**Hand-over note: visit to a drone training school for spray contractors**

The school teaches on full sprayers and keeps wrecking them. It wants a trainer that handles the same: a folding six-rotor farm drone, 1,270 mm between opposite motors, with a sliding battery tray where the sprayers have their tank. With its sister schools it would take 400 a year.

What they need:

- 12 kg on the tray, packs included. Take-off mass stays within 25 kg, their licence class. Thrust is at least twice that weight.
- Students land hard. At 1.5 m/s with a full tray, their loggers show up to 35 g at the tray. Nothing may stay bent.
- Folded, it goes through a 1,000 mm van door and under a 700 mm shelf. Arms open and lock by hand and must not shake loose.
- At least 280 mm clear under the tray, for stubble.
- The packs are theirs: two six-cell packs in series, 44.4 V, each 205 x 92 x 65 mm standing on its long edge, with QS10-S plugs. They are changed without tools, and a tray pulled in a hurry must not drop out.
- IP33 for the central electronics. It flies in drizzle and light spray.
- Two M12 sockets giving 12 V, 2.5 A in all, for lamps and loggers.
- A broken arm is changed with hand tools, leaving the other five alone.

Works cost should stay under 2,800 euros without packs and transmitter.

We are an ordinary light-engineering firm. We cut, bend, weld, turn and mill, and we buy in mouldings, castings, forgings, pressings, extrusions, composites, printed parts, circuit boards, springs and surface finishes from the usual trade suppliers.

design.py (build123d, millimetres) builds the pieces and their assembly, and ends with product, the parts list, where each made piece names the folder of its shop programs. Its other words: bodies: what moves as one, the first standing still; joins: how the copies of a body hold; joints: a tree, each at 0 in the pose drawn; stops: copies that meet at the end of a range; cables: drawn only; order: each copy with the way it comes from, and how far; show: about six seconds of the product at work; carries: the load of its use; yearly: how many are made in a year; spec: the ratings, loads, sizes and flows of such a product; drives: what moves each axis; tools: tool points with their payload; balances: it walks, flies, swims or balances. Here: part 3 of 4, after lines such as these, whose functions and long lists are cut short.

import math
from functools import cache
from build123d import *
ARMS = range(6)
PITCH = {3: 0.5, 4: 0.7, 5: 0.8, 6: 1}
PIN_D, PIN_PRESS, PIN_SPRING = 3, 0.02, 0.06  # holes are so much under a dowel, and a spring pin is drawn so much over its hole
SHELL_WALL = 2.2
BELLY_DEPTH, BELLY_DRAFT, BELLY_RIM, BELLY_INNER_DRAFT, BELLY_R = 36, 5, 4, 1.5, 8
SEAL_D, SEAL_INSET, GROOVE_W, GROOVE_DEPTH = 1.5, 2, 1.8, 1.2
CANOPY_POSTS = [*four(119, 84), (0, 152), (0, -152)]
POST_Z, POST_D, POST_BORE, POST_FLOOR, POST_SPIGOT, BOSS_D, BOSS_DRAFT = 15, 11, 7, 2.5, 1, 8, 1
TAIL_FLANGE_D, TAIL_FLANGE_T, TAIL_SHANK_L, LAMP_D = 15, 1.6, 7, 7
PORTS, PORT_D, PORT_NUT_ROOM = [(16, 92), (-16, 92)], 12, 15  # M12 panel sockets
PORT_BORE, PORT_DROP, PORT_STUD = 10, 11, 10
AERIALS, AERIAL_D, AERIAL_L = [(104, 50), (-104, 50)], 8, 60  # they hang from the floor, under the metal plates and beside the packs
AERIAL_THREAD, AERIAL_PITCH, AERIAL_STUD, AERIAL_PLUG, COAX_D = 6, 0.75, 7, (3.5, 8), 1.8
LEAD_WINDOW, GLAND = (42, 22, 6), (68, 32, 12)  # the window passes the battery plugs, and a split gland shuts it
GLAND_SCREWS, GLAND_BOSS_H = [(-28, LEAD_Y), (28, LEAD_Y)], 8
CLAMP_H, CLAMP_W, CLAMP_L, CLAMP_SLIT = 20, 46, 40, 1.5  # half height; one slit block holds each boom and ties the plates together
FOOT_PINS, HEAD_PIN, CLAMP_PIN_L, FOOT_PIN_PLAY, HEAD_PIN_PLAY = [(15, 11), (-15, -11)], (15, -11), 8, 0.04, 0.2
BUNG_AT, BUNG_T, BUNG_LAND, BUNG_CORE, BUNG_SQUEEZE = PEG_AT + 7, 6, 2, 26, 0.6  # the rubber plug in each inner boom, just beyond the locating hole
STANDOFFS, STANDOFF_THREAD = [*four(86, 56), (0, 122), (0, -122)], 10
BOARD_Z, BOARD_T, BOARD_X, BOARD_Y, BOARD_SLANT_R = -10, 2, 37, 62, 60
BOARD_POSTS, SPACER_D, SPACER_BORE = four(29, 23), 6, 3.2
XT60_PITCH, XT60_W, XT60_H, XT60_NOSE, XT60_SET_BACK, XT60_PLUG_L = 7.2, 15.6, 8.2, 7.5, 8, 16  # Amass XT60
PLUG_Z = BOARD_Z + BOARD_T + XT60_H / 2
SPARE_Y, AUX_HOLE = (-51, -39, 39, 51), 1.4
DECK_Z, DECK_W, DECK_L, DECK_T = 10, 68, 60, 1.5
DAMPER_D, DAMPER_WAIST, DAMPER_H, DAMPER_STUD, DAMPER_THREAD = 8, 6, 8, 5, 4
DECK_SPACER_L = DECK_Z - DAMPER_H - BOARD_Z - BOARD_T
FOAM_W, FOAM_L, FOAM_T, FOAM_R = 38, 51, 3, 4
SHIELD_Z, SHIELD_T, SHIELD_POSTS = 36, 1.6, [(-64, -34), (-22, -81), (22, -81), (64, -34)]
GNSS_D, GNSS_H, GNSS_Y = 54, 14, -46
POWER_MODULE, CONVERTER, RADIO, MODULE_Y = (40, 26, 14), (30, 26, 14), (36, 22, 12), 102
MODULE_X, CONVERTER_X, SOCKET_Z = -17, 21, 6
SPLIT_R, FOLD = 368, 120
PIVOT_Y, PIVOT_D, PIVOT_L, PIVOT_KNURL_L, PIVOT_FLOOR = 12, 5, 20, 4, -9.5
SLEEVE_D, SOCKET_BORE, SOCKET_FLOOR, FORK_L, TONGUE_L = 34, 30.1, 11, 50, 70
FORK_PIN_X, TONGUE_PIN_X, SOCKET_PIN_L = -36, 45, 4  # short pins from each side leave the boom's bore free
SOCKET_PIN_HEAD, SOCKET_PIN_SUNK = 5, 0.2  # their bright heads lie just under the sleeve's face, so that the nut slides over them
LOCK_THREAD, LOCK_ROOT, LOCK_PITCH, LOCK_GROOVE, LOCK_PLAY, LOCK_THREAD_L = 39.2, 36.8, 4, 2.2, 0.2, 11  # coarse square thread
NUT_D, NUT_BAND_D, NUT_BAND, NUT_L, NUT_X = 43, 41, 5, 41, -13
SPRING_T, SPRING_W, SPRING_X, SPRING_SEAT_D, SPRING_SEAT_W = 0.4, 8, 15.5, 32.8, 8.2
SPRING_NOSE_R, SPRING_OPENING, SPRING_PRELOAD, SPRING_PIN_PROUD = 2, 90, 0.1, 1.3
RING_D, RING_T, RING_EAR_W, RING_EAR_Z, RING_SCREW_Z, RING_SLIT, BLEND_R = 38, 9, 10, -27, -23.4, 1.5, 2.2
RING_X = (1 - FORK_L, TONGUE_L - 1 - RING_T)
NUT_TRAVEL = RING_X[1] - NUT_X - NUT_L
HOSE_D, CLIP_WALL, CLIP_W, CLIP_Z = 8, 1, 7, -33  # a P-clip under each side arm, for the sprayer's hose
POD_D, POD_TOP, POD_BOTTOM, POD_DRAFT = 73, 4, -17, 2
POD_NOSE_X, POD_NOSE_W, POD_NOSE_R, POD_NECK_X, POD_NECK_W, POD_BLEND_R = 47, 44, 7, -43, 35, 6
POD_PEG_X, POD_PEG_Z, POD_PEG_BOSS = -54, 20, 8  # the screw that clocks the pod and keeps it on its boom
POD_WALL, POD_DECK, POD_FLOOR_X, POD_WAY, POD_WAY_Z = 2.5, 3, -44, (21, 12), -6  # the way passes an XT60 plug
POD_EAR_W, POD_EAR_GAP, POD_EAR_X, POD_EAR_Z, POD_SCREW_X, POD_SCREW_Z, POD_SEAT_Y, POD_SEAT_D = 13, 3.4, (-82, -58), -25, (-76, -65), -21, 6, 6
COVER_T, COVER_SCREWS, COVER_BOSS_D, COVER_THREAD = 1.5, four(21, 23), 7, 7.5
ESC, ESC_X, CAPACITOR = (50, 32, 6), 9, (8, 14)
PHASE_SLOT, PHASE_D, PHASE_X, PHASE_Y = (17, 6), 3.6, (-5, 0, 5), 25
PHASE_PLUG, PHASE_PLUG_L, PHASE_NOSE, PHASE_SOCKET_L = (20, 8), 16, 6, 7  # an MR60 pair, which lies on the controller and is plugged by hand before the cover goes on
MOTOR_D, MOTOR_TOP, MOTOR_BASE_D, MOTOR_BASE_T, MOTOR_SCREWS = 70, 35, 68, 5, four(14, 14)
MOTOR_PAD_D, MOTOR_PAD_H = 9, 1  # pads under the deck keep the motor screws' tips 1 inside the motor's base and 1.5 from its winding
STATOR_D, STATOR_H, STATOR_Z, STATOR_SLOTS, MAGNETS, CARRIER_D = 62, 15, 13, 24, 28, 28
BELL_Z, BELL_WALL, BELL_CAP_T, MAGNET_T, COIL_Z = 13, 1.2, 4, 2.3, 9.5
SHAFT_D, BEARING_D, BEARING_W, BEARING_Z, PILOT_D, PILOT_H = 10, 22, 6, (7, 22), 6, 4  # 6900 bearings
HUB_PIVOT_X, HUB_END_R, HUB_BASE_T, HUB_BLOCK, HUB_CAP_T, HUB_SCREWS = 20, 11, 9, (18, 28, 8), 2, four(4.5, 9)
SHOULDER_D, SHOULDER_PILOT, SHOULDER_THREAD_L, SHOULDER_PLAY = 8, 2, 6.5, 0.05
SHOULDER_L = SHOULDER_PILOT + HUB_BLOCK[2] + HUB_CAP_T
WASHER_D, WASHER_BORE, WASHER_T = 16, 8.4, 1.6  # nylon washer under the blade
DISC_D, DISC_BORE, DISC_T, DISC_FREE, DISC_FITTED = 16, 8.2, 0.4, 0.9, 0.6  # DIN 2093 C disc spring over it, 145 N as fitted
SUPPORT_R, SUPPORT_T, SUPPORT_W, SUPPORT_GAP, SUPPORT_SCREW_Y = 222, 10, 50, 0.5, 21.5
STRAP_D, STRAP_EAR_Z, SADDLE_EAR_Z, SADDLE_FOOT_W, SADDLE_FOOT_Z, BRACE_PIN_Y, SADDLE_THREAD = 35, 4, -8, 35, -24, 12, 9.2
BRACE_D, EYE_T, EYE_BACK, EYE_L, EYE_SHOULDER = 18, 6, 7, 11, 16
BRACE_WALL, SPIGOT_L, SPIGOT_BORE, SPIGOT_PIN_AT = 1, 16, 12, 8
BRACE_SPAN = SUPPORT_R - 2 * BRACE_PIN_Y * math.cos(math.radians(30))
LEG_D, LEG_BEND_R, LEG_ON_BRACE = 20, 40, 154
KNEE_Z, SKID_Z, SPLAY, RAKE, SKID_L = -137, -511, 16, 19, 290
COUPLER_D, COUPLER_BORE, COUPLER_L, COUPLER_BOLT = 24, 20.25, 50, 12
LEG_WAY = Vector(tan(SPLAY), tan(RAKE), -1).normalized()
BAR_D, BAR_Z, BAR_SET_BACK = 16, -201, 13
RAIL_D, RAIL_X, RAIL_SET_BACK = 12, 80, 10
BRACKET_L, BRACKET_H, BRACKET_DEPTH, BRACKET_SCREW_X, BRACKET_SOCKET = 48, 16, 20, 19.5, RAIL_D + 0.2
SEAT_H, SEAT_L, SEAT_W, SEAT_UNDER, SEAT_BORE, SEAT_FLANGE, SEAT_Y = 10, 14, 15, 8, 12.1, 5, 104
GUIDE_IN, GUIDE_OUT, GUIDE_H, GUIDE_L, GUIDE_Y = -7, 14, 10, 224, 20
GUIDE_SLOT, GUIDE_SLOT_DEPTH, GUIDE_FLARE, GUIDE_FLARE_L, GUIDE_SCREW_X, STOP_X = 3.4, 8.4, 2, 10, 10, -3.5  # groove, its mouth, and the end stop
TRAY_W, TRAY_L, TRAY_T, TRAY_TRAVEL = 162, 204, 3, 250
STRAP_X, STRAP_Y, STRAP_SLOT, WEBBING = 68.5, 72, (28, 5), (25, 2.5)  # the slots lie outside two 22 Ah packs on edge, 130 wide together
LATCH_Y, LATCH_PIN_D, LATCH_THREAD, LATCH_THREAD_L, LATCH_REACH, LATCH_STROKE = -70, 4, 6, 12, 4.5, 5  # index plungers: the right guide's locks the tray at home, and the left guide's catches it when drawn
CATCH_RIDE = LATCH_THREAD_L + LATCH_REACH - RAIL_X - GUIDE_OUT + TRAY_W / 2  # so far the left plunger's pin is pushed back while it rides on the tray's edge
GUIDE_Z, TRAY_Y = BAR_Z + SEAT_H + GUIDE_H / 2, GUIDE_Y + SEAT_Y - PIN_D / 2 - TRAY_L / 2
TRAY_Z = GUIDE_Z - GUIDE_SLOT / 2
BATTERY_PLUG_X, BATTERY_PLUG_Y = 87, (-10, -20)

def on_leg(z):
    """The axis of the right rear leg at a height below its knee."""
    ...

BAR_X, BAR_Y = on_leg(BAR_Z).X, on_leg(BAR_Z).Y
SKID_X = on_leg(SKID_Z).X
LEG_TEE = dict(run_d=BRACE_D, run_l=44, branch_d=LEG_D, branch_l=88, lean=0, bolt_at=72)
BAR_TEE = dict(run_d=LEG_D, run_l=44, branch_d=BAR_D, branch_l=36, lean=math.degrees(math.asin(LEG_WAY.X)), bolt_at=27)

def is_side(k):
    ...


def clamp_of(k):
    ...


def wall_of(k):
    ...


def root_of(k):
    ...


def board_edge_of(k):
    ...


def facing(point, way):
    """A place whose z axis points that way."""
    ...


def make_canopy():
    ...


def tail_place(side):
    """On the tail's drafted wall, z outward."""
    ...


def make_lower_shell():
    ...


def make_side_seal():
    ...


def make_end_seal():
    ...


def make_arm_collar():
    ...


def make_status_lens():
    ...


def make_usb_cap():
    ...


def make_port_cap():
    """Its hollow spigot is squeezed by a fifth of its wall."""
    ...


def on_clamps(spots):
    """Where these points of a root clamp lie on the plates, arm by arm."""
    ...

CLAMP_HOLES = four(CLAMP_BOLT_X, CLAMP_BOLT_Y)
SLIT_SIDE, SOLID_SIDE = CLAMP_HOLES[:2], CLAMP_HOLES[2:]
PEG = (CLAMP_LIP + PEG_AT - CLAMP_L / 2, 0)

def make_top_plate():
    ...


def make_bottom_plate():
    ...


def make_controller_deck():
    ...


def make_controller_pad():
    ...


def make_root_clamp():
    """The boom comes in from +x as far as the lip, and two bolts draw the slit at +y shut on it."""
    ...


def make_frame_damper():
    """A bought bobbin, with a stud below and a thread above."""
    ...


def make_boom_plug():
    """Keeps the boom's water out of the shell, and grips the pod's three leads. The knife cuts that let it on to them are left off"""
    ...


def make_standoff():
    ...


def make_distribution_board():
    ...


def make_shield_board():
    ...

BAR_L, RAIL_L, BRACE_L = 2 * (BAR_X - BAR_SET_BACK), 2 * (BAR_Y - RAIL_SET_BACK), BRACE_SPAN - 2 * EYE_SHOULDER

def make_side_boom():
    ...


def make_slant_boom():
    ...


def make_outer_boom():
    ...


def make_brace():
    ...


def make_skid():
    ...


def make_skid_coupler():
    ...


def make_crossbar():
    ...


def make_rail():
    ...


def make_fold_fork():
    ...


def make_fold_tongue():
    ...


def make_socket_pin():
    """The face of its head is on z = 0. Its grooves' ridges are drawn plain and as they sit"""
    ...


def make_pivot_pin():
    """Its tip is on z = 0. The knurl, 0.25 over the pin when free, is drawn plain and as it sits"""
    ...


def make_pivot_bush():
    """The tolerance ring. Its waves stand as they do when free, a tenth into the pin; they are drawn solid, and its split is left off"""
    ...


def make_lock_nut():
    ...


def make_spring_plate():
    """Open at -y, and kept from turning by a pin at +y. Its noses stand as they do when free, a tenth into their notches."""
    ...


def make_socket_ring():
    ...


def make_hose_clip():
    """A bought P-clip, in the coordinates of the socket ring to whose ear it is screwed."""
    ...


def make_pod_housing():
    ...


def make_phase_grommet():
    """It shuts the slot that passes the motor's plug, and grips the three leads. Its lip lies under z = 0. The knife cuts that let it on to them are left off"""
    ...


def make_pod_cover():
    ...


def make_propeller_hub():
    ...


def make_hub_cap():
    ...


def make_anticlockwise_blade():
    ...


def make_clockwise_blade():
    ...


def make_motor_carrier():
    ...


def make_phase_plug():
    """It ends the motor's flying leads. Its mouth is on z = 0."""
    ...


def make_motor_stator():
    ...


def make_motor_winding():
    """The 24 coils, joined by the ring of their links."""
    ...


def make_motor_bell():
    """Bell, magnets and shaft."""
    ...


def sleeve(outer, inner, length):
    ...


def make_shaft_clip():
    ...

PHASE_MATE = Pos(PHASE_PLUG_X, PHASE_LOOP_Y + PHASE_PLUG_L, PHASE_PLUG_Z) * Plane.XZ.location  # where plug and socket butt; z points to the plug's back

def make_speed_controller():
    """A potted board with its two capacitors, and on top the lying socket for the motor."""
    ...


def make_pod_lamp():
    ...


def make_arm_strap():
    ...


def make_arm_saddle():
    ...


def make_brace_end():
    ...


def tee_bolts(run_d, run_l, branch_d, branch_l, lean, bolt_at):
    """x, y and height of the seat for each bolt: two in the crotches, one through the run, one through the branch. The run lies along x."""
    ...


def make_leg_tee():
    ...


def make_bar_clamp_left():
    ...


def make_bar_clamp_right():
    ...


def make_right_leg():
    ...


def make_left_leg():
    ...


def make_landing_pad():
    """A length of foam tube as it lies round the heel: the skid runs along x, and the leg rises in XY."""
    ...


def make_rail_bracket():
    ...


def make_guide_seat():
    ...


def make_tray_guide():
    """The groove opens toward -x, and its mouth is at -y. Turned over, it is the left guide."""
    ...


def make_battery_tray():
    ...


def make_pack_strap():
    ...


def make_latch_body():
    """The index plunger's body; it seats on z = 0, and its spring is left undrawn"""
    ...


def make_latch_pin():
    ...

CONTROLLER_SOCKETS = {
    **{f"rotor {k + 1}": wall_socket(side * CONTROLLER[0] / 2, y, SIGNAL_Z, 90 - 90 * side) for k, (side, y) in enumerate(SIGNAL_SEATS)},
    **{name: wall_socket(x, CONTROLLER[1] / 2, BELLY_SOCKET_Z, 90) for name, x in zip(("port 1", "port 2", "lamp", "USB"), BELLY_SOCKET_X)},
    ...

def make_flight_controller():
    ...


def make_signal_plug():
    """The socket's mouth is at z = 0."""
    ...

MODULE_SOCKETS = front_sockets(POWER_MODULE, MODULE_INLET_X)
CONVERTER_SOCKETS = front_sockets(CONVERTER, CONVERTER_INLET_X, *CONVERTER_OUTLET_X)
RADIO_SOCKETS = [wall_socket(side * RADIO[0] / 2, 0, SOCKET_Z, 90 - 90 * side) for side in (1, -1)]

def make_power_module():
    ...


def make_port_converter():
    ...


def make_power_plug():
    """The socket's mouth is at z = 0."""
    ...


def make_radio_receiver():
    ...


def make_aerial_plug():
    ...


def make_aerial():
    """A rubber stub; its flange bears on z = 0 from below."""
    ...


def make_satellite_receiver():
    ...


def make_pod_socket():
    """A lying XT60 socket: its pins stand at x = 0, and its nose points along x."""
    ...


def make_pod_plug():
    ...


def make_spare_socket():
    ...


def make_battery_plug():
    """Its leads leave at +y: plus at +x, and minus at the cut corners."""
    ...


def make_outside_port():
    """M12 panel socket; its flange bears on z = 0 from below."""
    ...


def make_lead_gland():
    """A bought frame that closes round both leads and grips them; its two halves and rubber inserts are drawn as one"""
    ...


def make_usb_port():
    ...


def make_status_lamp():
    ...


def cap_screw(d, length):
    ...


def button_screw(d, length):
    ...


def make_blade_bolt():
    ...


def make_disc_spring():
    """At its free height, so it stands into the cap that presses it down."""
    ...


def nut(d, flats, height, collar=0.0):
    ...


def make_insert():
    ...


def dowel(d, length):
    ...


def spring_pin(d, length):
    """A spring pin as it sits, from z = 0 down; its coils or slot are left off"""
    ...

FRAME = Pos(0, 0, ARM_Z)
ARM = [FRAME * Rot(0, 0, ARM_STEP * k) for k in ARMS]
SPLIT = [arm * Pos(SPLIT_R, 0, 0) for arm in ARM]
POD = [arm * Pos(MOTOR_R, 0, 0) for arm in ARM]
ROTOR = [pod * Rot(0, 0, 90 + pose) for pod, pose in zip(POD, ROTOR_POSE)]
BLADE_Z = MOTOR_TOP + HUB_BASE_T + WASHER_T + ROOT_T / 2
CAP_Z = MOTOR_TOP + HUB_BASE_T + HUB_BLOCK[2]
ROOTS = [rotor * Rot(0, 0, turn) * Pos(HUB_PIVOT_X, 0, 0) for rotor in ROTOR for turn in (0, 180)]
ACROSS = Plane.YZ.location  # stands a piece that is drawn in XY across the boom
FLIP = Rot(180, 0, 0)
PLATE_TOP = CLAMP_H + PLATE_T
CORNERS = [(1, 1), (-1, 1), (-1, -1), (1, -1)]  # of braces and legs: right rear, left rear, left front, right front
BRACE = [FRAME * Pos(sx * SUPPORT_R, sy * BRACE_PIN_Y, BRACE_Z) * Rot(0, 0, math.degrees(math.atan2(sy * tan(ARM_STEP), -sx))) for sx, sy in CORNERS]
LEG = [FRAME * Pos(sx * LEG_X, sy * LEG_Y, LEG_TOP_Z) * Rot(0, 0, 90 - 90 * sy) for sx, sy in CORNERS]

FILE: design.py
LEG_TEES = [brace * Pos(LEG_ON_BRACE, 0, 0) * Rot(0, 0, 90 - 90 * sx * sy) * Rot(90, 0, 0) for brace, (sx, sy) in zip(BRACE, CORNERS)]  # z outward
CLAMPS = [ARM[k] * Pos(clamp_of(k), 0, 0) for k in ARMS]
GUIDES = [FRAME * Pos(side * RAIL_X, GUIDE_Y, GUIDE_Z) * Rot(0, 90 - 90 * side, 0) for side in (1, -1)]
LATCH, CATCH = (guide * facing((GUIDE_OUT, LATCH_Y - GUIDE_Y, 0), (1, 0, 0)) for guide in GUIDES)
TRAY = FRAME * Pos(0, TRAY_Y, TRAY_Z)
BARS = [FRAME * Rot(0, 0, turn) * Pos(0, BAR_Y, BAR_Z) for turn in (0, 180)]
COUPLERS = [FRAME * Pos(sx * SKID_X, sy * SKID_L / 2, SKID_Z) for sx, sy in CORNERS]
BATTERY_PLUGS = [FRAME * Pos(side * BATTERY_PLUG_X, y, GUIDE_Z + GUIDE_H / 2) for side, y in zip((-1, 1), BATTERY_PLUG_Y)]


def bar_tee_place(sx, sy):
    """x runs up the leg, and the crossbar leaves toward -y, leaning to +x."""
    up = Vector(-sx * LEG_WAY.X, -sy * LEG_WAY.Y, -LEG_WAY.Z)
    return FRAME * Plane((sx * BAR_X, sy * BAR_Y, BAR_Z), x_dir=up, z_dir=up.cross(Vector(sx, 0, 0))).location


def pad_place(sx, sy):
    heel, along = on_leg(SKID_Z), Vector(0, -sy, 0)
    return FRAME * Plane((sx * heel.X, sy * heel.Y, SKID_Z), x_dir=along, z_dir=along.cross(Vector(-sx * LEG_WAY.X, -sy * LEG_WAY.Y, -LEG_WAY.Z))).location


def seats(tees, sizes, which, end):
    """Seats for the bolts (end 1) or nuts (end -1) of tees."""
    return [tee * Pos(x, y, end * z) * Rot(90 - 90 * end, 0, 0) for tee in tees for x, y, z in tee_bolts(**sizes)[which]]


def on_plane(spots, z, turn=Location()):
    return [FRAME * Pos(x, y, z) * turn for x, y in spots]


BAR_TEES = [bar_tee_place(*corner) for corner in CORNERS]
CROTCH, THROUGH = slice(0, 2), slice(2, 4)
CONTROLLER_Z = DECK_Z + DECK_T + FOAM_T
MODULE_AT, CONVERTER_AT, RADIO_AT = on_plane([(MODULE_X, MODULE_Y), (CONVERTER_X, MODULE_Y), (0, -MODULE_Y)], PLATE_TOP)
BRACKETS = [bar * Pos(side * RAIL_X, 0, 0) for bar in BARS for side in (1, -1)]
SEATS = [FRAME * Pos(side * RAIL_X, GUIDE_Y + end * SEAT_Y, BAR_Z) * Rot(0, 0, 90 - 90 * side) for side in (1, -1) for end in (1, -1)]
SOCKET_PINS = [facing((x, side * (SLEEVE_D / 2 - SOCKET_PIN_SUNK), 0), (0, side, 0)) for x in (FORK_PIN_X, TONGUE_PIN_X) for side in (1, -1)]
RINGS = [split * Pos(x, 0, 0) * ACROSS for split in SPLIT for x in RING_X]
CLIPPED, UNCLIPPED = [RINGS[2 * k + 1] for k in ARMS if is_side(k)], [RINGS[2 * k + 1] for k in ARMS if not is_side(k)]
RING_SCREW = facing((RING_EAR_W / 2, RING_SCREW_Z, RING_T / 2), (1, 0, 0))
BRACE_ENDS = [brace * end for brace in BRACE for end in (Pos(0, 0, 0), Pos(BRACE_SPAN, 0, 0) * Rot(0, 0, 180))]
PLACES = {
    "Canopy": [FRAME],
    "Lower shell": [FRAME],
    "Canopy insert": on_plane(CANOPY_POSTS, POST_Z, FLIP),
    "Canopy screw": on_plane(CANOPY_POSTS, POST_Z - POST_FLOOR, FLIP),
    "Shell screw": on_plane(STANDOFFS, -PLATE_TOP - POST_FLOOR, FLIP),
    "Side seal": [FRAME * Pos(0, 0, SEAL_D / 2 - GROOVE_DEPTH) * turn for turn in (Rot(0, 0, 0), Rot(0, 180, 0), Rot(0, 0, 180), FLIP)],
    "End seal": [FRAME * Pos(0, 0, SEAL_D / 2 - GROOVE_DEPTH) * Rot(0, 0, turn) for turn in (0, 180)],
    "Arm collar": [ARM[k] * Pos(wall_of(k), 0, 0) for k in ARMS],
    "Status lens": [FRAME * tail_place(1)],
    "Status lamp": [FRAME * tail_place(1) * Pos(0, 0, -TAIL_SHANK_L)],
    "USB port": [FRAME * tail_place(-1)],
    "USB cap": [FRAME * tail_place(-1) * Pos(0, 0, TAIL_FLANGE_T)],
    "Outside port": on_plane(PORTS, -BELLY_DEPTH),
    "Port nut": on_plane(PORTS, SHELL_WALL - BELLY_DEPTH),
    "Port cap": on_plane(PORTS, -BELLY_DEPTH - PORT_DROP, FLIP),
    "Aerial": on_plane(AERIALS, -BELLY_DEPTH),
    "Aerial nut": on_plane(AERIALS, SHELL_WALL - BELLY_DEPTH),
    "Lead gland": [FRAME * Pos(0, 0, -BELLY_DEPTH)],
    "Gland insert": on_plane(GLAND_SCREWS, -BELLY_DEPTH, FLIP),
    "Gland screw": on_plane(GLAND_SCREWS, -BELLY_DEPTH - GLAND[2], FLIP),
    "Bottom plate": [FRAME * Pos(0, 0, -PLATE_TOP)],
    "Top plate": [FRAME * Pos(0, 0, CLAMP_H)],
    "Root clamp": CLAMPS,
    "Clamp pin": [clamp * spot for clamp in CLAMPS for spot in (*(Pos(x, y, -PLATE_TOP) for x, y in FOOT_PINS), Pos(*HEAD_PIN, PLATE_TOP - CLAMP_PIN_L))],
    "Foot screw": on_plane(on_clamps(CLAMP_HOLES), -PLATE_TOP, FLIP),
    "Head screw": on_plane(on_clamps(SOLID_SIDE), PLATE_TOP),
    "Clamp bolt": on_plane(on_clamps(SLIT_SIDE), PLATE_TOP),

    "Locating screw": on_plane(on_clamps([PEG]), PLATE_TOP),
    "Boom plug": [ARM[k] * Pos(root_of(k) + BUNG_AT, 0, 0) * ACROSS for k in ARMS],
    "Standoff": on_plane(STANDOFFS, 0),
    "Standoff screw": on_plane(STANDOFFS, PLATE_TOP),
    "Distribution board": [FRAME * Pos(0, 0, BOARD_Z)],
    "Pod socket": [ARM[k] * Pos(board_edge_of(k) - XT60_SET_BACK, 0, BOARD_Z + BOARD_T) for k in ARMS],
    "Pod plug": [ARM[k] * Pos(board_edge_of(k), 0, PLUG_Z) for k in ARMS],
    "Spare socket": on_plane([(0, y) for y in SPARE_Y], BOARD_Z + BOARD_T),
    "Board spacer": on_plane(BOARD_POSTS, -CLAMP_H),
    "Deck spacer": on_plane(BOARD_POSTS, BOARD_Z + BOARD_T),
    "Deck bolt": on_plane(BOARD_POSTS, -PLATE_TOP, FLIP),
    "Frame damper": on_plane(BOARD_POSTS, DECK_Z - DAMPER_H),
    "Deck screw": on_plane(BOARD_POSTS, DECK_Z + DECK_T),
    "Controller deck": [FRAME * Pos(0, 0, DECK_Z)],
    "Controller pad": [FRAME * Pos(0, 0, DECK_Z + DECK_T)],
    "Flight controller": [FRAME * Pos(0, 0, CONTROLLER_Z)],
    "Signal plug": [FRAME * Pos(0, 0, CONTROLLER_Z) * mouth for mouth in CONTROLLER_SOCKETS.values()],
    "Power module": [MODULE_AT],
    "Port converter": [CONVERTER_AT],
    "Power plug": [*(MODULE_AT * mouth for mouth in MODULE_SOCKETS), *(CONVERTER_AT * mouth for mouth in CONVERTER_SOCKETS)],
    "Radio receiver": [RADIO_AT],
    "Aerial plug": [RADIO_AT * mouth for mouth in RADIO_SOCKETS],
    "Shield spacer": on_plane(SHIELD_POSTS, PLATE_TOP),
    "Shield board": [FRAME * Pos(0, 0, SHIELD_Z)],
    "Shield screw": on_plane(SHIELD_POSTS, SHIELD_Z + SHIELD_T) + on_plane(SHIELD_POSTS, CLAMP_H, FLIP),
    "Satellite receiver": [FRAME * Pos(0, GNSS_Y, SHIELD_Z + SHIELD_T)],
    "Side boom": [ARM[k] * Pos(root_of(k), 0, 0) for k in ARMS if is_side(k)],
    "Slant boom": [ARM[k] * Pos(root_of(k), 0, 0) for k in ARMS if not is_side(k)],
    "Fold fork": SPLIT,
    "Fold tongue": SPLIT,
    "Pivot pin": [split * Pos(0, PIVOT_Y, PIVOT_FLOOR) for split in SPLIT],
    "Pivot bush": [split * Pos(0, PIVOT_Y, 0) for split in SPLIT],
    "Socket pin": [split * pin for split in SPLIT for pin in SOCKET_PINS],
    "Plate pin": [split * Pos(SPRING_X, 0, SPRING_SEAT_D / 2 + SPRING_PIN_PROUD) for split in SPLIT],
    "Lock nut": [split * Pos(NUT_X, 0, 0) for split in SPLIT],
    "Spring plate": [split * Pos(SPRING_X, 0, 0) * ACROSS for split in SPLIT],
    "Socket ring": RINGS,
    "Ring screw": [ring * RING_SCREW for ring in RINGS[0::2] + UNCLIPPED],
    "Hose clip": CLIPPED,
    "Clip screw": [ring * RING_SCREW * Pos(0, 0, 2 * CLIP_WALL) for ring in CLIPPED],
    "Outer boom": [split * Pos(SOCKET_FLOOR, 0, 0) for split in SPLIT],
    "Pod housing": POD,
    "Pod clamp screw": [pod * facing((x, POD_SEAT_Y, POD_SCREW_Z), (0, 1, 0)) for pod in POD for x in POD_SCREW_X],
    "Pod locating screw": [pod * Pos(POD_PEG_X, 0, POD_PEG_Z) for pod in POD],
    "Phase grommet": [pod * Pos(0, PHASE_Y, POD_TOP - POD_DECK) for pod in POD],
    "Phase plug": [pod * PHASE_MATE for pod in POD],
    "Pod cover": [pod * Pos(0, 0, POD_BOTTOM - COVER_T) for pod in POD],
    "Cover screw": [pod * Pos(x, y, POD_BOTTOM - COVER_T) * FLIP for pod in POD for x, y in COVER_SCREWS],
    "Speed controller": [pod * Pos(ESC_X, 0, POD_BOTTOM) for pod in POD],
    "Pod lamp": [pod * Pos(POD_NOSE_X + 1, 0, POD_BOTTOM) for pod in POD],
    "Motor screw": [pod * Pos(x, y, POD_TOP - POD_DECK - MOTOR_PAD_H) * FLIP for pod in POD for x, y in MOTOR_SCREWS],
    "Motor carrier": POD,
    "Motor stator": POD,
    "Motor winding": POD,
    "Motor bell": ROTOR,
    "Bearing outer ring": [pod * Pos(0, 0, z) for pod in POD for z in BEARING_Z],
    "Bearing inner ring": [pod * Pos(0, 0, z) for pod in POD for z in BEARING_Z],
    "Shaft clip": [rotor * Pos(0, 0, BEARING_Z[0] - 1) for rotor in ROTOR],
    "Propeller hub": [rotor * Pos(0, 0, MOTOR_TOP) for rotor in ROTOR],
    "Hub cap": [rotor * Pos(0, 0, CAP_Z) for rotor in ROTOR],
    "Hub screw": [rotor * Pos(x, y, CAP_Z + HUB_CAP_T) for rotor in ROTOR for x, y in HUB_SCREWS],
    "Blade bolt": [root * Pos(0, 0, CAP_Z + HUB_CAP_T) for root in ROOTS],
    "Blade washer": [root * Pos(0, 0, MOTOR_TOP + HUB_BASE_T) for root in ROOTS],
    "Disc spring": [root * Pos(0, 0, CAP_Z - DISC_FITTED) for root in ROOTS],
    "Anticlockwise blade": [ROOTS[2 * k + j] * Pos(0, 0, BLADE_Z) for k in ARMS[0::2] for j in (0, 1)],
    "Clockwise blade": [ROOTS[2 * k + j] * Pos(0, 0, BLADE_Z) for k in ARMS[1::2] for j in (0, 1)],
    "Arm strap": [arm * Pos(SUPPORT_R, 0, 0) * ACROSS for arm in ARM],
    "Arm saddle": [arm * Pos(SUPPORT_R, 0, 0) * ACROSS for arm in ARM],
    "Strap screw": [arm * Pos(SUPPORT_R, side * SUPPORT_SCREW_Y, STRAP_EAR_Z) for arm in ARM for side in (1, -1)],
    "Brace": [brace * Pos(EYE_SHOULDER, 0, 0) for brace in BRACE],
    "Brace end": BRACE_ENDS,
    "Brace pin": [end * Pos(EYE_SHOULDER + SPIGOT_PIN_AT, 0, BRACE_D / 2) for end in BRACE_ENDS],
    "Brace screw": [brace * Pos(x, 0, -EYE_T / 2) * FLIP for brace in BRACE for x in (0, BRACE_SPAN)],
    "Leg tee": [tee * Rot(0, turn, 0) for tee in LEG_TEES for turn in (0, 180)],
    "Bar clamp right": BAR_TEES,
    "Bar clamp left": [tee * Rot(0, 180, 0) for tee in BAR_TEES],
    "Tee lug bolt": seats(LEG_TEES, LEG_TEE, CROTCH, 1) + seats(BAR_TEES, BAR_TEE, CROTCH, 1),
    "Tee lug nut": seats(LEG_TEES, LEG_TEE, CROTCH, -1) + seats(BAR_TEES, BAR_TEE, CROTCH, -1),
    "Tee bolt": seats(LEG_TEES, LEG_TEE, THROUGH, 1) + seats(BAR_TEES, BAR_TEE, THROUGH, 1),
    "Tee nut": seats(LEG_TEES, LEG_TEE, THROUGH, -1) + seats(BAR_TEES, BAR_TEE, THROUGH, -1),
    "Right leg": LEG[0::2],
    "Left leg": LEG[1::2],
    "Landing pad": [pad_place(*corner) for corner in CORNERS],
    "Skid": [FRAME * Pos(side * SKID_X, -SKID_L / 2, SKID_Z) * Rot(0, 0, 90) for side in (1, -1)],
    "Skid coupler": [joint * Pos(0, -COUPLER_L / 2, 0) * Rot(0, 0, 90) for joint in COUPLERS],
    "Skid bolt": [joint * facing((sx * COUPLER_D / 2, end * COUPLER_BOLT, 0), (sx, 0, 0)) for joint, (sx, _) in zip(COUPLERS, CORNERS) for end in (1, -1)],
    "Skid nut": [joint * facing((-sx * COUPLER_D / 2, end * COUPLER_BOLT, 0), (-sx, 0, 0)) for joint, (sx, _) in zip(COUPLERS, CORNERS) for end in (1, -1)],
    "Crossbar": [bar * Pos(-BAR_L / 2, 0, 0) for bar in BARS],
    "Rail bracket": [spot * Rot(0, 0, -90) * Rot(90, 0, 0) for spot in BRACKETS],
    "Bracket screw": [spot * facing((off * BRACKET_SCREW_X, BAR_D / 2, 0), (0, 1, 0)) for spot in BRACKETS for off in (1, -1)],
    "Rail": [FRAME * Pos(side * RAIL_X, -RAIL_L / 2, BAR_Z) * Rot(0, 0, 90) for side in (1, -1)],
    "Guide seat": [seat * Rot(90, 0, 0) for seat in SEATS],
    "Guide bolt": [seat * facing((SEAT_W / 2, 0, 0), (1, 0, 0)) for seat in SEATS],
    "Guide nut": [seat * facing((-SEAT_W / 2, 0, 0), (-1, 0, 0)) for seat in SEATS],
    "Tray guide": GUIDES,
    "Guide screw": [seat * Pos(GUIDE_SCREW_X, 0, SEAT_H + GUIDE_H) for seat in SEATS],
    "Tray stop pin": [guide * Pos(STOP_X, SEAT_Y, -GUIDE_H / 2) for guide in GUIDES],
    "Latch body": [LATCH, CATCH],
    "Latch pin": [LATCH, CATCH * Pos(0, 0, CATCH_RIDE)],
    "Battery tray": [TRAY],
    "Pack strap": [TRAY * Pos(0, end * STRAP_Y, TRAY_T / 2) for end in (1, -1)],
    "Battery plug": BATTERY_PLUGS,
}


def copies(name, piece):
    return [place * piece for place in PLACES[name]]


if __name__ == "__main__":
    lock_nut = nut(3, 5.5, 2.4, collar=1.6)
    assembly = Compound(children=[
        *copies("Bottom plate", make_bottom_plate()),  # Bottom plate
        *copies("Top plate", make_top_plate()),  # Top plate
        *copies("Root clamp", make_root_clamp()),  # Root clamp
        *copies("Clamp pin", dowel(PIN_D, CLAMP_PIN_L)),  # Clamp pin
        *copies("Foot screw", cap_screw(4, 10)),  # Foot screw
        *copies("Head screw", cap_screw(4, 10)),  # Head screw
        *copies("Boom plug", make_boom_plug()),  # Boom plug
        *copies("Clamp bolt", cap_screw(4, 30)),  # Clamp bolt
        *copies("Locating screw", cap_screw(3, 10)),  # Locating screw
        *copies("Standoff", make_standoff()),  # Standoff
        *copies("Standoff screw", cap_screw(3, 10)),  # Standoff screw
        *copies("Distribution board", make_distribution_board()),  # Distribution board
        *copies("Pod socket", make_pod_socket()),  # Pod socket
        *copies("Pod plug", make_pod_plug()),  # Pod plug
        *copies("Spare socket", make_spare_socket()),  # Spare socket
        *copies("Board spacer", sleeve(SPACER_D, SPACER_BORE, BOARD_Z + CLAMP_H)),  # Board spacer
        *copies("Deck spacer", nut(3, 5.5, DECK_SPACER_L)),  # Deck spacer
        *copies("Deck bolt", button_screw(3, 18)),  # Deck bolt
        *copies("Frame damper", make_frame_damper()),  # Frame damper
        *copies("Deck screw", button_screw(3, 5)),  # Deck screw
        *copies("Controller deck", make_controller_deck()),  # Controller deck
        *copies("Controller pad", make_controller_pad()),  # Controller pad
        *copies("Flight controller", make_flight_controller()),  # Flight controller
        *copies("Signal plug", make_signal_plug()),  # Signal plug
        *copies("Power module", make_power_module()),  # Power module
        *copies("Port converter", make_port_converter()),  # Port converter
        *copies("Power plug", make_power_plug()),  # Power plug
        *copies("Radio receiver", make_radio_receiver()),  # Radio receiver
        *copies("Aerial plug", make_aerial_plug()),  # Aerial plug
        *copies("Shield spacer", nut(3, 5.5, SHIELD_Z - PLATE_TOP)),  # Shield spacer
        *copies("Shield board", make_shield_board()),  # Shield board
        *copies("Shield screw", button_screw(3, 6)),  # Shield screw
        *copies("Satellite receiver", make_satellite_receiver()),  # Satellite receiver
        *copies("Lower shell", make_lower_shell()),  # Lower shell
        *copies("Canopy", make_canopy()),  # Canopy
        *copies("Canopy insert", make_insert()),  # Canopy insert
        *copies("Canopy screw", cap_screw(3, 8)),  # Canopy screw
        *copies("Shell screw", cap_screw(3, 12)),  # Shell screw
        *copies("Side seal", make_side_seal()),  # Side seal
        *copies("End seal", make_end_seal()),  # End seal
        *copies("Arm collar", make_arm_collar()),  # Arm collar
        *copies("Status lens", make_status_lens()),  # Status lens
        *copies("Status lamp", make_status_lamp()),  # Status lamp
        *copies("USB port", make_usb_port()),  # USB port
        *copies("USB cap", make_usb_cap()),  # USB cap
        *copies("Outside port", make_outside_port()),  # Outside port
        *copies("Port nut", nut(PORT_D, 18, 6)),  # Port nut
        *copies("Port cap", make_port_cap()),  # Port cap
        *copies("Aerial", make_aerial()),  # Aerial
        *copies("Aerial nut", nut(AERIAL_THREAD, 10, 3.2)),  # Aerial nut
        *copies("Lead gland", make_lead_gland()),  # Lead gland
        *copies("Gland insert", make_insert()),  # Gland insert
        *copies("Gland screw", cap_screw(3, 20)),  # Gland screw
        *copies("Side boom", make_side_boom()),  # Side boom
        *copies("Slant boom", make_slant_boom()),  # Slant boom
        *copies("Fold fork", make_fold_fork()),  # Fold fork
        *copies("Fold tongue", make_fold_tongue()),  # Fold tongue
        *copies("Pivot pin", make_pivot_pin()),  # Pivot pin
        *copies("Pivot bush", make_pivot_bush()),  # Pivot bush
        *copies("Socket pin", make_socket_pin()),  # Socket pin
        *copies("Plate pin", spring_pin(PIN_D, SOCKET_PIN_L)),  # Plate pin
        *copies("Lock nut", make_lock_nut()),  # Lock nut
        *copies("Spring plate", make_spring_plate()),  # Spring plate
        *copies("Socket ring", make_socket_ring()),  # Socket ring
        *copies("Ring screw", cap_screw(3, 10)),  # Ring screw
        *copies("Hose clip", make_hose_clip()),  # Hose clip
        *copies("Clip screw", cap_screw(3, 12)),  # Clip screw
        *copies("Outer boom", make_outer_boom()),  # Outer boom
        *copies("Pod housing", make_pod_housing()),  # Pod housing
        *copies("Pod clamp screw", cap_screw(3, 12)),  # Pod clamp screw
        *copies("Pod locating screw", button_screw(3, 8)),  # Pod locating screw
        *copies("Phase grommet", make_phase_grommet()),  # Phase grommet
        *copies("Phase plug", make_phase_plug()),  # Phase plug
        *copies("Pod cover", make_pod_cover()),  # Pod cover
        *copies("Cover screw", button_screw(3, 8)),  # Cover screw
        *copies("Speed controller", make_speed_controller()),  # Speed controller
        *copies("Pod lamp", make_pod_lamp()),  # Pod lamp
        *copies("Motor screw", button_screw(4, 8)),  # Motor screw
        *copies("Motor carrier", make_motor_carrier()),  # Motor carrier
        *copies("Motor stator", make_motor_stator()),  # Motor stator
        *copies("Motor winding", make_motor_winding()),  # Motor winding
        *copies("Motor bell", make_motor_bell()),  # Motor bell
        *copies("Bearing outer ring", sleeve(BEARING_D, 14.2, BEARING_W)),  # Bearing outer ring
        *copies("Bearing inner ring", sleeve(13.8, SHAFT_D, BEARING_W)),  # Bearing inner ring
        *copies("Shaft clip", make_shaft_clip()),  # Shaft clip
        *copies("Propeller hub", make_propeller_hub()),  # Propeller hub
        *copies("Hub cap", make_hub_cap()),  # Hub cap
        *copies("Hub screw", button_screw(3, 25)),  # Hub screw
        *copies("Blade bolt", make_blade_bolt()),  # Blade bolt
        *copies("Blade washer", sleeve(WASHER_D, WASHER_BORE, WASHER_T)),  # Blade washer
        *copies("Disc spring", make_disc_spring()),  # Disc spring
        *copies("Anticlockwise blade", make_anticlockwise_blade()),  # Anticlockwise blade
        *copies("Clockwise blade", make_clockwise_blade()),  # Clockwise blade
        *copies("Arm strap", make_arm_strap()),  # Arm strap
        *copies("Arm saddle", make_arm_saddle()),  # Arm saddle
        *copies("Strap screw", cap_screw(3, 10)),  # Strap screw
        *copies("Brace", make_brace()),  # Brace
        *copies("Brace end", make_brace_end()),  # Brace end
        *copies("Brace pin", spring_pin(PIN_D, BRACE_D)),  # Brace pin
        *copies("Brace screw", cap_screw(4, 14)),  # Brace screw
        *copies("Leg tee", make_leg_tee()),  # Leg tee
        *copies("Bar clamp right", make_bar_clamp_right()),  # Bar clamp right
        *copies("Bar clamp left", make_bar_clamp_left()),  # Bar clamp left
        *copies("Tee lug bolt", button_screw(3, 12)),  # Tee lug bolt
        *copies("Tee lug nut", lock_nut),  # Tee lug nut
        *copies("Tee bolt", button_screw(3, 30)),  # Tee bolt
        *copies("Tee nut", lock_nut),  # Tee nut
        *copies("Right leg", make_right_leg()),  # Right leg
        *copies("Left leg", make_left_leg()),  # Left leg
        *copies("Landing pad", make_landing_pad()),  # Landing pad
        *copies("Skid", make_skid()),  # Skid
        *copies("Skid coupler", make_skid_coupler()),  # Skid coupler
        *copies("Skid bolt", button_screw(3, 30)),  # Skid bolt
        *copies("Skid nut", lock_nut),  # Skid nut
        *copies("Crossbar", make_crossbar()),  # Crossbar
        *copies("Rail bracket", make_rail_bracket()),  # Rail bracket
        *copies("Bracket screw", button_screw(3, 25)),  # Bracket screw
        *copies("Rail", make_rail()),  # Rail
        *copies("Guide seat", make_guide_seat()),  # Guide seat
        *copies("Guide bolt", button_screw(3, 20)),  # Guide bolt
        *copies("Guide nut", lock_nut),  # Guide nut
        *copies("Tray guide", make_tray_guide()),  # Tray guide
        *copies("Guide screw", button_screw(3, 16)),  # Guide screw
        *copies("Tray stop pin", dowel(PIN_D, GUIDE_H)),  # Tray stop pin
        *copies("Latch body", make_latch_body()),  # Latch body
        *copies("Latch pin", make_latch_pin()),  # Latch pin
        *copies("Battery tray", make_battery_tray()),  # Battery tray
        *copies("Pack strap", make_pack_strap()),  # Pack strap
        *copies("Battery plug", make_battery_plug()),  # Battery plug
    ])

# ================================================================ the product
# Every screw that has no lock nut goes in with threadlocker, but for those in the shell's inserts.
STANDARD_PARTS = {
    "INSERT M3x6": ["Canopy insert", "Gland insert"],
    "ISO10511 M3": ["Tee lug nut", "Tee nut", "Skid nut", "Guide nut"],
    "ISO2338 3x8": ["Clamp pin"],
    "ISO2338 3x10": ["Tray stop pin"],
    "ISO4035 M6x0.75": ["Aerial nut"],
    "ISO4035 M12x1": ["Port nut"],
    "ISO4762 M3x8": ["Canopy screw"],
    "ISO4762 M3x10": ["Locating screw", "Standoff screw", "Ring screw", "Strap screw"],
    "ISO4762 M3x12": ["Shell screw", "Pod clamp screw", "Clip screw"],
    "ISO4762 M3x20": ["Gland screw"],
    "ISO4762 M4x10": ["Foot screw", "Head screw"],
    "ISO4762 M4x14": ["Brace screw"],
    "ISO4762 M4x30": ["Clamp bolt"],
    "ISO7380 M3x5": ["Deck screw"],
    "ISO7380 M3x6": ["Shield screw"],
    "ISO7380 M3x8": ["Cover screw", "Pod locating screw"],
    "ISO7380 M3x12": ["Tee lug bolt"],
    "ISO7380 M3x16": ["Guide screw"],
    "ISO7380 M3x18": ["Deck bolt"],
    "ISO7380 M3x20": ["Guide bolt"],
    "ISO7380 M3x25": ["Hub screw", "Bracket screw"],
    "ISO7380 M3x30": ["Tee bolt", "Skid bolt"],
    "ISO7380 M4x8": ["Motor screw"],
    "NYLON M8": ["Blade washer"],
}
ALUMINIUM, STRONG_ALUMINIUM, STAINLESS, NYLON = "aluminium 6061-T6", "aluminium 7075-T6", "stainless steel 304", "PA6-GF30"
ANODISED, COATED, BLACK, RED = "#17191d anodised aluminium", "#17191d paint", "black plastic", "#e3141c plastic"
MADE = {
    ("ABS", RED): ["Canopy", "Lower shell"],
    ("rubber EPDM", "black rubber"): ["Arm collar", "Boom plug", "Phase grommet"],
    ("foam", "dark grey plastic"): ["Controller pad"],
    (STAINLESS, "stainless steel"): ["Controller deck"],
    (STRONG_ALUMINIUM, "#4a5560 hard anodised aluminium"): ["Battery tray"],
    (ALUMINIUM, "#4a5560 anodised aluminium"): ["Tray guide"],
    ("FR4", "green plastic"): ["Distribution board", "Shield board"],
    (NYLON, BLACK): ["Leg tee", "Bar clamp right", "Bar clamp left"],
    ("aluminium A380", COATED): ["Pod housing"],
    ("stainless spring steel 301", "stainless steel"): ["Spring plate"],
    (STRONG_ALUMINIUM, ANODISED): ["Top plate", "Bottom plate", "Crossbar", "Rail"],
    (ALUMINIUM, ANODISED): ["Root clamp", "Side boom", "Slant boom", "Outer boom", "Fold fork", "Fold tongue", "Lock nut", "Socket ring", "Pod cover", "Propeller hub", "Hub cap",
                            "Arm strap", "Arm saddle", "Brace", "Brace end", "Right leg", "Left leg", "Skid", "Skid coupler", "Rail bracket", "Guide seat"],
}
MOTOR = "outrunner motor 6215, 180 rpm/V, 44.4 V, 2500 W peak, with two 6900 bearings and three flying leads"
PLUNGER = "index plunger M6, 4 mm pin, 5 mm stroke, spring return 4 to 12 N, stainless"
PANEL_LAMP = "sealed RGB panel lamp 11 mm, 5 V 0.3 W"


def thread(male, d, start, end, pitch=None):
    return {"male": male, "d": d, "pitch": pitch or PITCH[d], "from": list(start), "to": list(end)}


def bought(name, material, finish, grams, **more):
    return {"bought": name, "material": material, "finish": finish, "grams": grams, **more}


pieces = {name: {"folder": name.lower().replace(" ", "_"), "material": material, "finish": finish} for (material, finish), names in MADE.items() for name in names}
pieces |= {name: {"bought": size} | ({"finish": "stainless steel"} if size.startswith("ISO") else {}) for size, names in STANDARD_PARTS.items() for name in names}
pieces |= {
    "Motor carrier": bought(MOTOR, "aluminium", ANODISED, 62, threads=[thread(False, 4, (x, y, POD_TOP), (x, y, POD_TOP + MOTOR_BASE_T)) for x, y in MOTOR_SCREWS]),
    "Motor stator": bought(MOTOR, "steel", "steel", 105),
    "Motor winding": bought(MOTOR, "copper", "copper", 70),
    "Motor bell": bought(MOTOR, "steel", "blackened steel", 125, threads=[thread(False, 3, (x, y, MOTOR_TOP), (x, y, MOTOR_TOP - BELL_CAP_T - 1)) for x, y in HUB_SCREWS]),
    "Bearing outer ring": bought(MOTOR, "steel", "steel", 6),
    "Bearing inner ring": bought(MOTOR, "steel", "steel", 3),
    "Shaft clip": bought(MOTOR, "steel", "blackened steel", 0.6),
    "Phase plug": bought("Amass MR60 plug 60 A, three poles", "PA6", "yellow plastic", 3),
    "Speed controller": bought("field-oriented speed controller 80 A, 44.4 V, potted, with an MR60 socket", "epoxy", "dark grey plastic", 65),
    "Pod lamp": bought("LED navigation lamp 5 V 1 W, potted", "PC", "white plastic", 5),
    "Anticlockwise blade": bought("folding propeller blade 23 x 8.8 inch, anticlockwise", "carbon-filled nylon", "#3b4b5b plastic", 38),
    "Clockwise blade": bought("folding propeller blade 23 x 8.8 inch, clockwise", "carbon-filled nylon", "#3b4b5b plastic", 38),
    "Flight controller": bought("flight controller 5 V 2 W with gyroscopes, accelerometers and barometer", "aluminium", "grey paint", 60),
    "Power module": bought("power module 44.4 V to 5 V 3 A, with voltage sense", "ABS", BLACK, 35),
    "Port converter": bought("potted converter 44.4 V to 12 V 3 A, two outlets with an electronic fuse of 3 A each", "aluminium", ANODISED, 20),
    "Power plug": bought("latching power plug, 3 mm pitch, 2 poles, 5 A", "PA6", BLACK, 1),
    "Radio receiver": bought("diversity radio receiver 2.4 GHz, 12 channels, serial bus, two MMCX aerial sockets, 5 V 0.5 W", "ABS", BLACK, 15),
    "Aerial": bought("stub aerial 2.4 GHz, sealed bulkhead mount M6 x 0.75, with its coaxial lead", "TPE", BLACK, 7,
                     threads=[thread(True, AERIAL_THREAD, (0, 0, 0), (0, 0, AERIAL_STUD), AERIAL_PITCH)]),
    "Aerial plug": bought("MMCX coaxial plug", "brass", "brass", 0.5),
    "Satellite receiver": bought("satellite receiver with compass 5 V 0.5 W", "ABS", BLACK, 40),
    "Status lamp": bought(PANEL_LAMP, "PC", "white plastic", 2),
    "Status lens": bought(PANEL_LAMP, "PC", "clear", 1),
    "USB port": bought("round USB-C panel socket 11 mm", "PA6", BLACK, 3),
    "USB cap": bought("rubber cap for a round USB-C panel socket", "rubber EPDM", "black rubber", 0.6),
    "Outside port": bought("M12 panel socket, 5 poles, 4 A", "brass", "chrome", 12, threads=[thread(True, PORT_D, (0, 0, 0), (0, 0, PORT_STUD), 1)]),
    "Port cap": bought("rubber sealing cap for an M12 socket", "rubber EPDM", "black rubber", 1),
    "Lead gland": bought("split cable entry frame with strain relief, for two 8.5 leads, IP54", "PA6", BLACK, 20),
    "Pod socket": bought("Amass XT60PW-F socket 60 A", "PA6", "yellow plastic", 4),
    "Spare socket": bought("Amass XT60-F socket 60 A", "PA6", "yellow plastic", 4),
    "Pod plug": bought("Amass XT60-M plug 60 A", "PA6", "yellow plastic", 4),
    "Signal plug": bought("keyed signal plug, 1 mm pitch, 6 poles", "PA6", BLACK, 0.5),
    "Battery plug": bought("QS10-S anti-spark plug, 180 A continuous, 400 A peak, for 6 AWG", "PA6", BLACK, 40),
    "Board spacer": bought("nylon spacer 6 x 3.2 x 10", "PA6", "white plastic", 0.3),
    "Deck spacer": bought("hexagon spacer M3 x 10, tapped through", "brass", "brass", 1.6, threads=[thread(False, 3, (0, 0, 0), (0, 0, DECK_SPACER_L))]),
    "Frame damper": bought("silicone gel bobbin mount 8 x 8, M3 stud and M3 thread, 0.3 N/mm", "silicone", "black rubber", 1.2,
                           threads=[thread(True, 3, (0, 0, 0), (0, 0, -DAMPER_STUD)), thread(False, 3, (0, 0, DAMPER_H), (0, 0, DAMPER_H - DAMPER_THREAD))]),
    "Standoff": bought("hexagon standoff M3 x 40, tapped at both ends", "aluminium", ANODISED, 2.5,
                       threads=[thread(False, 3, (0, 0, end * CLAMP_H), (0, 0, end * (CLAMP_H - STANDOFF_THREAD))) for end in (1, -1)]),
    "Shield spacer": bought("hexagon spacer M3 x 14, tapped through", "brass", "brass", 2, threads=[thread(False, 3, (0, 0, 0), (0, 0, SHIELD_Z - PLATE_TOP))]),
    "Side seal": bought("silicone cord 1.5, cut to length", "silicone", RED, 0.3),
    "End seal": bought("silicone cord 1.5, cut to length", "silicone", RED, 0.3),
    "Landing pad": bought("firm EVA foam tube 38 x 19.4, 180 kg/m3, 0.45 MPa at half its thickness, cut to length", "foam", "#f0222a plastic", 19),
    "Pivot pin": bought("knurled hinge pin 5 x 20, hardened stainless", "stainless steel 420", "stainless steel", 3),
    "Pivot bush": bought("tolerance ring 5 x 6 x 11 for a friction hinge, 2 N m, greased", "stainless spring steel 301", "stainless steel", 0.4, flexible=True),
    "Socket pin": bought("grooved pin with countersunk head 3 x 4, stainless", "stainless steel", "stainless steel", 0.3),
    "Plate pin": bought("slotted spring pin ISO 8752 3 x 4, stainless", "stainless steel", "stainless steel", 0.2),
    "Brace pin": bought("coiled spring pin ISO 8750 3 x 18, stainless", "stainless steel", "stainless steel", 0.7),
    "Hose clip": bought("P-clip for 8 mm hose, M3", "PA6", BLACK, 0.5),
    "Blade bolt": bought("low-head shoulder screw 8 x 12, M5 x 6.5, class 12.9, zinc flake", "steel", "zinc steel", 7.8,
                         threads=[thread(True, 5, (0, 0, -SHOULDER_L), (0, 0, -SHOULDER_L - SHOULDER_THREAD_L))]),
    "Disc spring": bought("disc spring DIN 2093 C 16 x 8.2 x 0.4", "stainless spring steel 301", "stainless steel", 0.5, flexible=True),

    "Latch body": bought(PLUNGER, "stainless steel", "stainless steel", 3, threads=[thread(True, LATCH_THREAD, (0, 0, 0), (0, 0, -LATCH_THREAD_L))]),
    "Latch pin": bought(PLUNGER, "stainless steel", "stainless steel", 6),
    "Pack strap": bought("rubberised hook-and-loop battery strap 25 x 600", "fabric", "black rubber", 20),
}
pieces["Spring plate"]["flexible"] = True


def every(*names):
    """All copies of these pieces."""
    return [f"{name}-{n + 1}" for name in names for n in range(len(PLACES[name]))]


def share(k, count, *names):
    """The copies that fall to the k-th of count equal units."""
    return [copy for name in names for n, copy in enumerate(every(name)) if n * count // len(PLACES[name]) == k]


def of(k, *names):
    """The copies on arm k."""
    return share(k, len(ARMS), *names)


def one(k, name, j=0):
    return of(k, name)[j]


def inner_boom(k):
    return f"Side boom-{k // 3 + 1}" if is_side(k) else f"Slant boom-{k - k // 3}"


def outer_ring_screw(k):
    """On a side arm it also holds the hose clip."""
    return [f"Hose clip-{k // 3 + 1}", f"Clip screw-{k // 3 + 1}"] if is_side(k) else [f"Ring screw-{len(ARMS) + k - k // 3}"]


def signal_plugs(*sockets):
    return [f"Signal plug-{list(CONTROLLER_SOCKETS).index(socket) + 1}" for socket in sockets]


def blades(k):
    return share(k // 2, 3, "Clockwise blade" if k % 2 else "Anticlockwise blade")


def leg_of(c):
    return f"{'Left' if c % 2 else 'Right'} leg-{c // 2 + 1}"


def point(place, *local):
    return [round(v, 3) for v in (place * Pos(*(local or (0, 0, 0)))).position]


def way(place, *local):
    return [round(v, 5) for v in ((place * Pos(*local)).position - place.position).normalized()]


# ---------------------------------------------------------------- bodies and joints
FULL_THRUST, PAYLOAD_WEIGHT = 118, 120  # newtons from one rotor, and on the tray
BLADE_STOP = 92  # the root's flank meets the hub's block
UNDONE = 360 * NUT_TRAVEL / LOCK_PITCH
bodies = {"frame": [], "tray": every("Battery tray", "Pack strap"), "latch": ["Latch pin-1"], "catch": ["Latch pin-2"]}
joints = [
    {"name": "tray lock", "type": "slide", "on": "frame", "moves": "latch", "at": point(LATCH), "axis": [1, 0, 0], "range": [0, LATCH_STROKE], "holds_by": ["Latch body-1", "Latch pin-1"]},
    # The catch is drawn as it rides on the tray's left edge. It drops into its notch at OUT_STOP, and the tray comes right out only with this knob pulled.
    {"name": "tray catch", "type": "slide", "on": "frame", "moves": "catch", "at": point(CATCH), "axis": [-1, 0, 0], "range": [0, LATCH_STROKE - CATCH_RIDE], "holds_by": ["Latch body-2", "Latch pin-2"]},
    {"name": "tray slide", "type": "slide", "on": "frame", "moves": "tray", "at": point(TRAY), "axis": [0, -1, 0], "range": [0, TRAY_TRAVEL], "comes_out": True,
     "after": {"tray lock": LATCH_STROKE}, "holds_by": ["Latch pin-1", "Battery tray-1"]},
]
stops = [{"joint": "tray slide", "at": 0, "between": ["Battery tray-1", "Tray stop pin-1"]}]
drives = []
for k in ARMS:
    n = k + 1
    bodies[f"arm {n}"] = [*of(k, "Fold tongue", "Pivot bush", "Spring plate", "Plate pin", "Outer boom", "Pod housing", "Pod clamp screw", "Pod locating screw", "Phase grommet", "Pod cover", "Cover screw",
                              "Speed controller", "Pod lamp", "Motor screw", "Motor carrier", "Motor stator", "Motor winding", "Phase plug", "Bearing outer ring"),
                          *of(k, "Socket pin")[2:], one(k, "Socket ring", 1), *outer_ring_screw(k)]
    bodies[f"nut {n}"] = of(k, "Lock nut")
    bodies[f"rotor {n}"] = of(k, "Motor bell", "Bearing inner ring", "Shaft clip", "Propeller hub", "Hub cap", "Hub screw", "Blade bolt", "Blade washer", "Disc spring")
    joints += [
        # The nut holds the arm open. Unlocked, it stays where it is put by the tolerance ring's grip on the pin, about 2 N m.
        {"name": f"fold {n}", "type": "hinge", "on": "frame", "moves": f"arm {n}", "at": point(SPLIT[k], 0, PIVOT_Y, 0), "axis": [0, 0, 1], "range": [0, FOLD],
         "after": {f"lock {n}": UNDONE, f"blade {n}a": 85, f"blade {n}b": -85}, "holds_by": [one(k, "Pivot bush"), one(k, "Pivot pin")]},
        # The nut is on its greased thread for under three turns, and then slides freely back to the ring
        {"name": f"lock {n}", "type": "screw", "on": f"arm {n}", "moves": f"nut {n}", "at": point(SPLIT[k]), "axis": way(ARM[k], 1, 0, 0), "pitch": LOCK_PITCH, "range": [0, UNDONE],
         "holds_by": [one(k, "Spring plate"), one(k, "Lock nut")]},
        {"name": f"rotor {n}", "type": "hinge", "on": f"arm {n}", "moves": f"rotor {n}", "at": point(POD[k], 0, 0, STATOR_Z), "axis": [0, 0, -1 if k % 2 else 1]},
    ]
    stops += [{"joint": f"fold {n}", "at": end, "between": [one(k, "Fold tongue"), one(k, "Fold fork")]} for end in (0, FOLD)]
    stops.append({"joint": f"lock {n}", "at": UNDONE, "between": [one(k, "Lock nut"), one(k, "Socket ring", 1)]})
    # 0.053 N m/A: 28 A for good, 57 A at the peak, 6200 rpm
    drives.append({"joint": f"rotor {n}", "by": [one(k, "Motor stator"), one(k, "Motor bell")], "rated": 1.5, "peak": 3, "speed": 6200 * 6, "brake": False})
    for j, letter in enumerate("ab"):
        name = f"blade {n}{letter}"
        bodies[name] = [blades(k)[j]]
        joints.append({"name": name, "type": "hinge", "on": f"rotor {n}", "moves": name, "at": point(ROOTS[2 * k + j], 0, 0, BLADE_Z), "axis": [0, 0, 1], "range": [-BLADE_STOP, BLADE_STOP],
                       "holds_by": [one(k, "Disc spring", j), blades(k)[j]]})
        stops += [{"joint": name, "at": end, "between": [blades(k)[j], one(k, "Propeller hub")]} for end in (-BLADE_STOP, BLADE_STOP)]

# ---------------------------------------------------------------- joins
joins = [
    *([insert, "Canopy-1", "press"] for insert in every("Canopy insert")),  # melted in, and held by their knurls
    *([insert, "Lower shell-1", "press"] for insert in every("Gland insert")),
    *([pin, guide, "press"] for pin, guide in zip(every("Tray stop pin"), every("Tray guide"))),
    *([pin, end, "press"] for pin, end in zip(every("Brace pin"), every("Brace end"))),
    *([socket, "Distribution board-1", "solder"] for socket in every("Pod socket", "Spare socket")),
    *([plug, socket, "press"] for plug, socket in zip(every("Pod plug"), every("Pod socket"))),  # plugs are held by their contacts' springs
    *([plug, "Flight controller-1", "press"] for plug in every("Signal plug")),
    *([plug, unit, "press"] for plug, unit in zip(every("Power plug"), ["Power module-1", *["Port converter-1"] * len(CONVERTER_SOCKETS)])),
    *([plug, "Radio receiver-1", "press"] for plug in every("Aerial plug")),
    *([plug, esc, "press"] for plug, esc in zip(every("Phase plug"), every("Speed controller"))),
    *([cap, port, "press"] for cap, port in zip(every("Port cap"), every("Outside port"))),
    # These six are stuck with double-sided tape, and can be peeled off
    ["Controller pad-1", "Controller deck-1", "glue"], ["Flight controller-1", "Controller pad-1", "glue"], ["Satellite receiver-1", "Shield board-1", "glue"],
    ["Power module-1", "Top plate-1", "glue"], ["Port converter-1", "Top plate-1", "glue"], ["Radio receiver-1", "Top plate-1", "glue"],
    ["Status lens-1", "Lower shell-1", "glue"], ["USB port-1", "Lower shell-1", "glue"], ["USB cap-1", "USB port-1", "press"],
    ["Battery plug-1", "Tray guide-2", "rests"], ["Battery plug-2", "Tray guide-1", "rests"],  # they hang on their leads until packs are fitted
]
for k in ARMS:
    fork, tongue = one(k, "Fold fork"), one(k, "Fold tongue")
    joins += [
        *([pin, one(k, "Root clamp"), "press"] for pin in of(k, "Clamp pin")), [one(k, "Root clamp"), inner_boom(k), "clamp"],
        [one(k, "Pivot pin"), fork, "press"], [one(k, "Pivot bush"), tongue, "press"], [one(k, "Plate pin"), tongue, "press"],
        *([pin, fork if j < 2 else tongue, "press"] for j, pin in enumerate(of(k, "Socket pin"))),
        [one(k, "Socket ring", 0), fork, "clamp"], [one(k, "Socket ring", 1), tongue, "clamp"], [one(k, "Spring plate"), tongue, "clamp"],
        [fork, inner_boom(k), "glue"], [tongue, one(k, "Outer boom"), "glue"], [one(k, "Pod housing"), one(k, "Outer boom"), "clamp"],
        [one(k, "Speed controller"), one(k, "Pod cover"), "glue"], [one(k, "Pod lamp"), one(k, "Pod cover"), "glue"], [one(k, "Phase grommet"), one(k, "Pod housing"), "press"],
        [one(k, "Arm strap"), inner_boom(k), "clamp"], [one(k, "Arm saddle"), inner_boom(k), "clamp"], [one(k, "Arm collar"), inner_boom(k), "press"],
        [one(k, "Boom plug"), inner_boom(k), "press"],
    ]
for c in range(4):
    joins += [*([end, f"Brace-{c + 1}", "glue"] for end in share(c, 4, "Brace end")), [f"Landing pad-{c + 1}", leg_of(c), "press"], [f"Rail bracket-{c + 1}", f"Rail-{(1, 2, 2, 1)[c]}", "glue"]]


# ---------------------------------------------------------------- order of assembly
def put(copies, direction=None, travel=None):
    step = {"put": [copies] if isinstance(copies, str) else copies}
    return step | {"from": direction, "travel": travel} if direction else step


def along_own(names, travel, local=(0, 0, 1)):
    """Steps that bring these copies in along an axis of their own; those that come the same way share a step."""
    ways = {}
    for copy in names:
        name, _, n = copy.rpartition("-")
        ways.setdefault(tuple(way(PLACES[name][int(n) - 1], *local)), []).append(copy)
    return [put(group, list(direction), travel) for direction, group in ways.items()]


ABOVE, BELOW = [0, 0, 1], [0, 0, -1]
order = []
for k in ARMS:
    n, outward, inward = k + 1, way(ARM[k], 1, 0, 0), way(ARM[k], -1, 0, 0)
    order += [
        # The motor's plug and leads go down through the slot in the deck, and the grommet is closed round the leads.
        {"group": f"drive {n}", "steps": [
            put(of(k, "Pod housing")), put(of(k, "Motor carrier", "Motor stator", "Motor winding", "Motor bell", "Bearing outer ring", "Bearing inner ring", "Shaft clip"), ABOVE, 30),
            put(of(k, "Motor screw"), BELOW, 40), put(of(k, "Phase grommet"), BELOW, 30)]},
        # The leads reach out of the open pod, so the motor is plugged in sight; they coil on the controller as the cover goes on.
        {"group": f"cover {n}", "steps": [put(of(k, "Pod cover")), put(of(k, "Speed controller", "Pod lamp"), ABOVE, 20), *along_own(of(k, "Phase plug"), PHASE_NOSE + 2)]},
        {"group": f"pod {n}", "steps": [put(f"@drive {n}"), put(f"@cover {n}", BELOW, 18), put(of(k, "Cover screw"), BELOW, 15)]},
        {"group": f"tongue {n}", "steps": [put(of(k, "Fold tongue")), put(of(k, "Pivot bush"), ABOVE, 30)]},
        {"group": f"propeller {n}", "steps": [
            put(of(k, "Propeller hub")), put(of(k, "Blade washer"), ABOVE, 15), put(blades(k), ABOVE, 30), put(of(k, "Disc spring"), ABOVE, 15),
            put(of(k, "Hub cap"), ABOVE, 15), put(of(k, "Blade bolt"), ABOVE, 25)]},
        {"group": f"arm {n}", "steps": [
            put(of(k, "Fold fork")), put(f"@tongue {n}", outward, 20), put(of(k, "Pivot pin"), ABOVE, 35),
            put(inner_boom(k), inward, 50), put(of(k, "Outer boom"), outward, 70), {"put": of(k, "Spring plate"), "in_place": "opened"}, *along_own(of(k, "Socket pin", "Plate pin"), 15),
            put(of(k, "Lock nut"), outward, 250) | {"lead": LOCK_PITCH, "at": point(SPLIT[k])},
            put(one(k, "Socket ring", 0), inward, 280), put(one(k, "Socket ring", 1), outward, 180),
            *(put(copy, way(ARM[k], 0, 1, 0), 25) for copy in (f"Ring screw-{n}", *outer_ring_screw(k))), put(of(k, "Arm collar"), inward, 90),
            # The pod's leads are drawn through the arm as it goes on, and the plug is pushed in along them.
            put(f"@pod {n}", outward, 50), put(of(k, "Pod locating screw"), ABOVE, 15), *along_own(of(k, "Pod clamp screw"), 25), put(of(k, "Boom plug"), inward, BUNG_AT + BUNG_T)]},
        {"group": f"clamp {n}", "steps": [put(of(k, "Root clamp")), put(of(k, "Clamp pin")[:2], BELOW, 15), put(one(k, "Clamp pin", 2), ABOVE, 15)]},
    ]
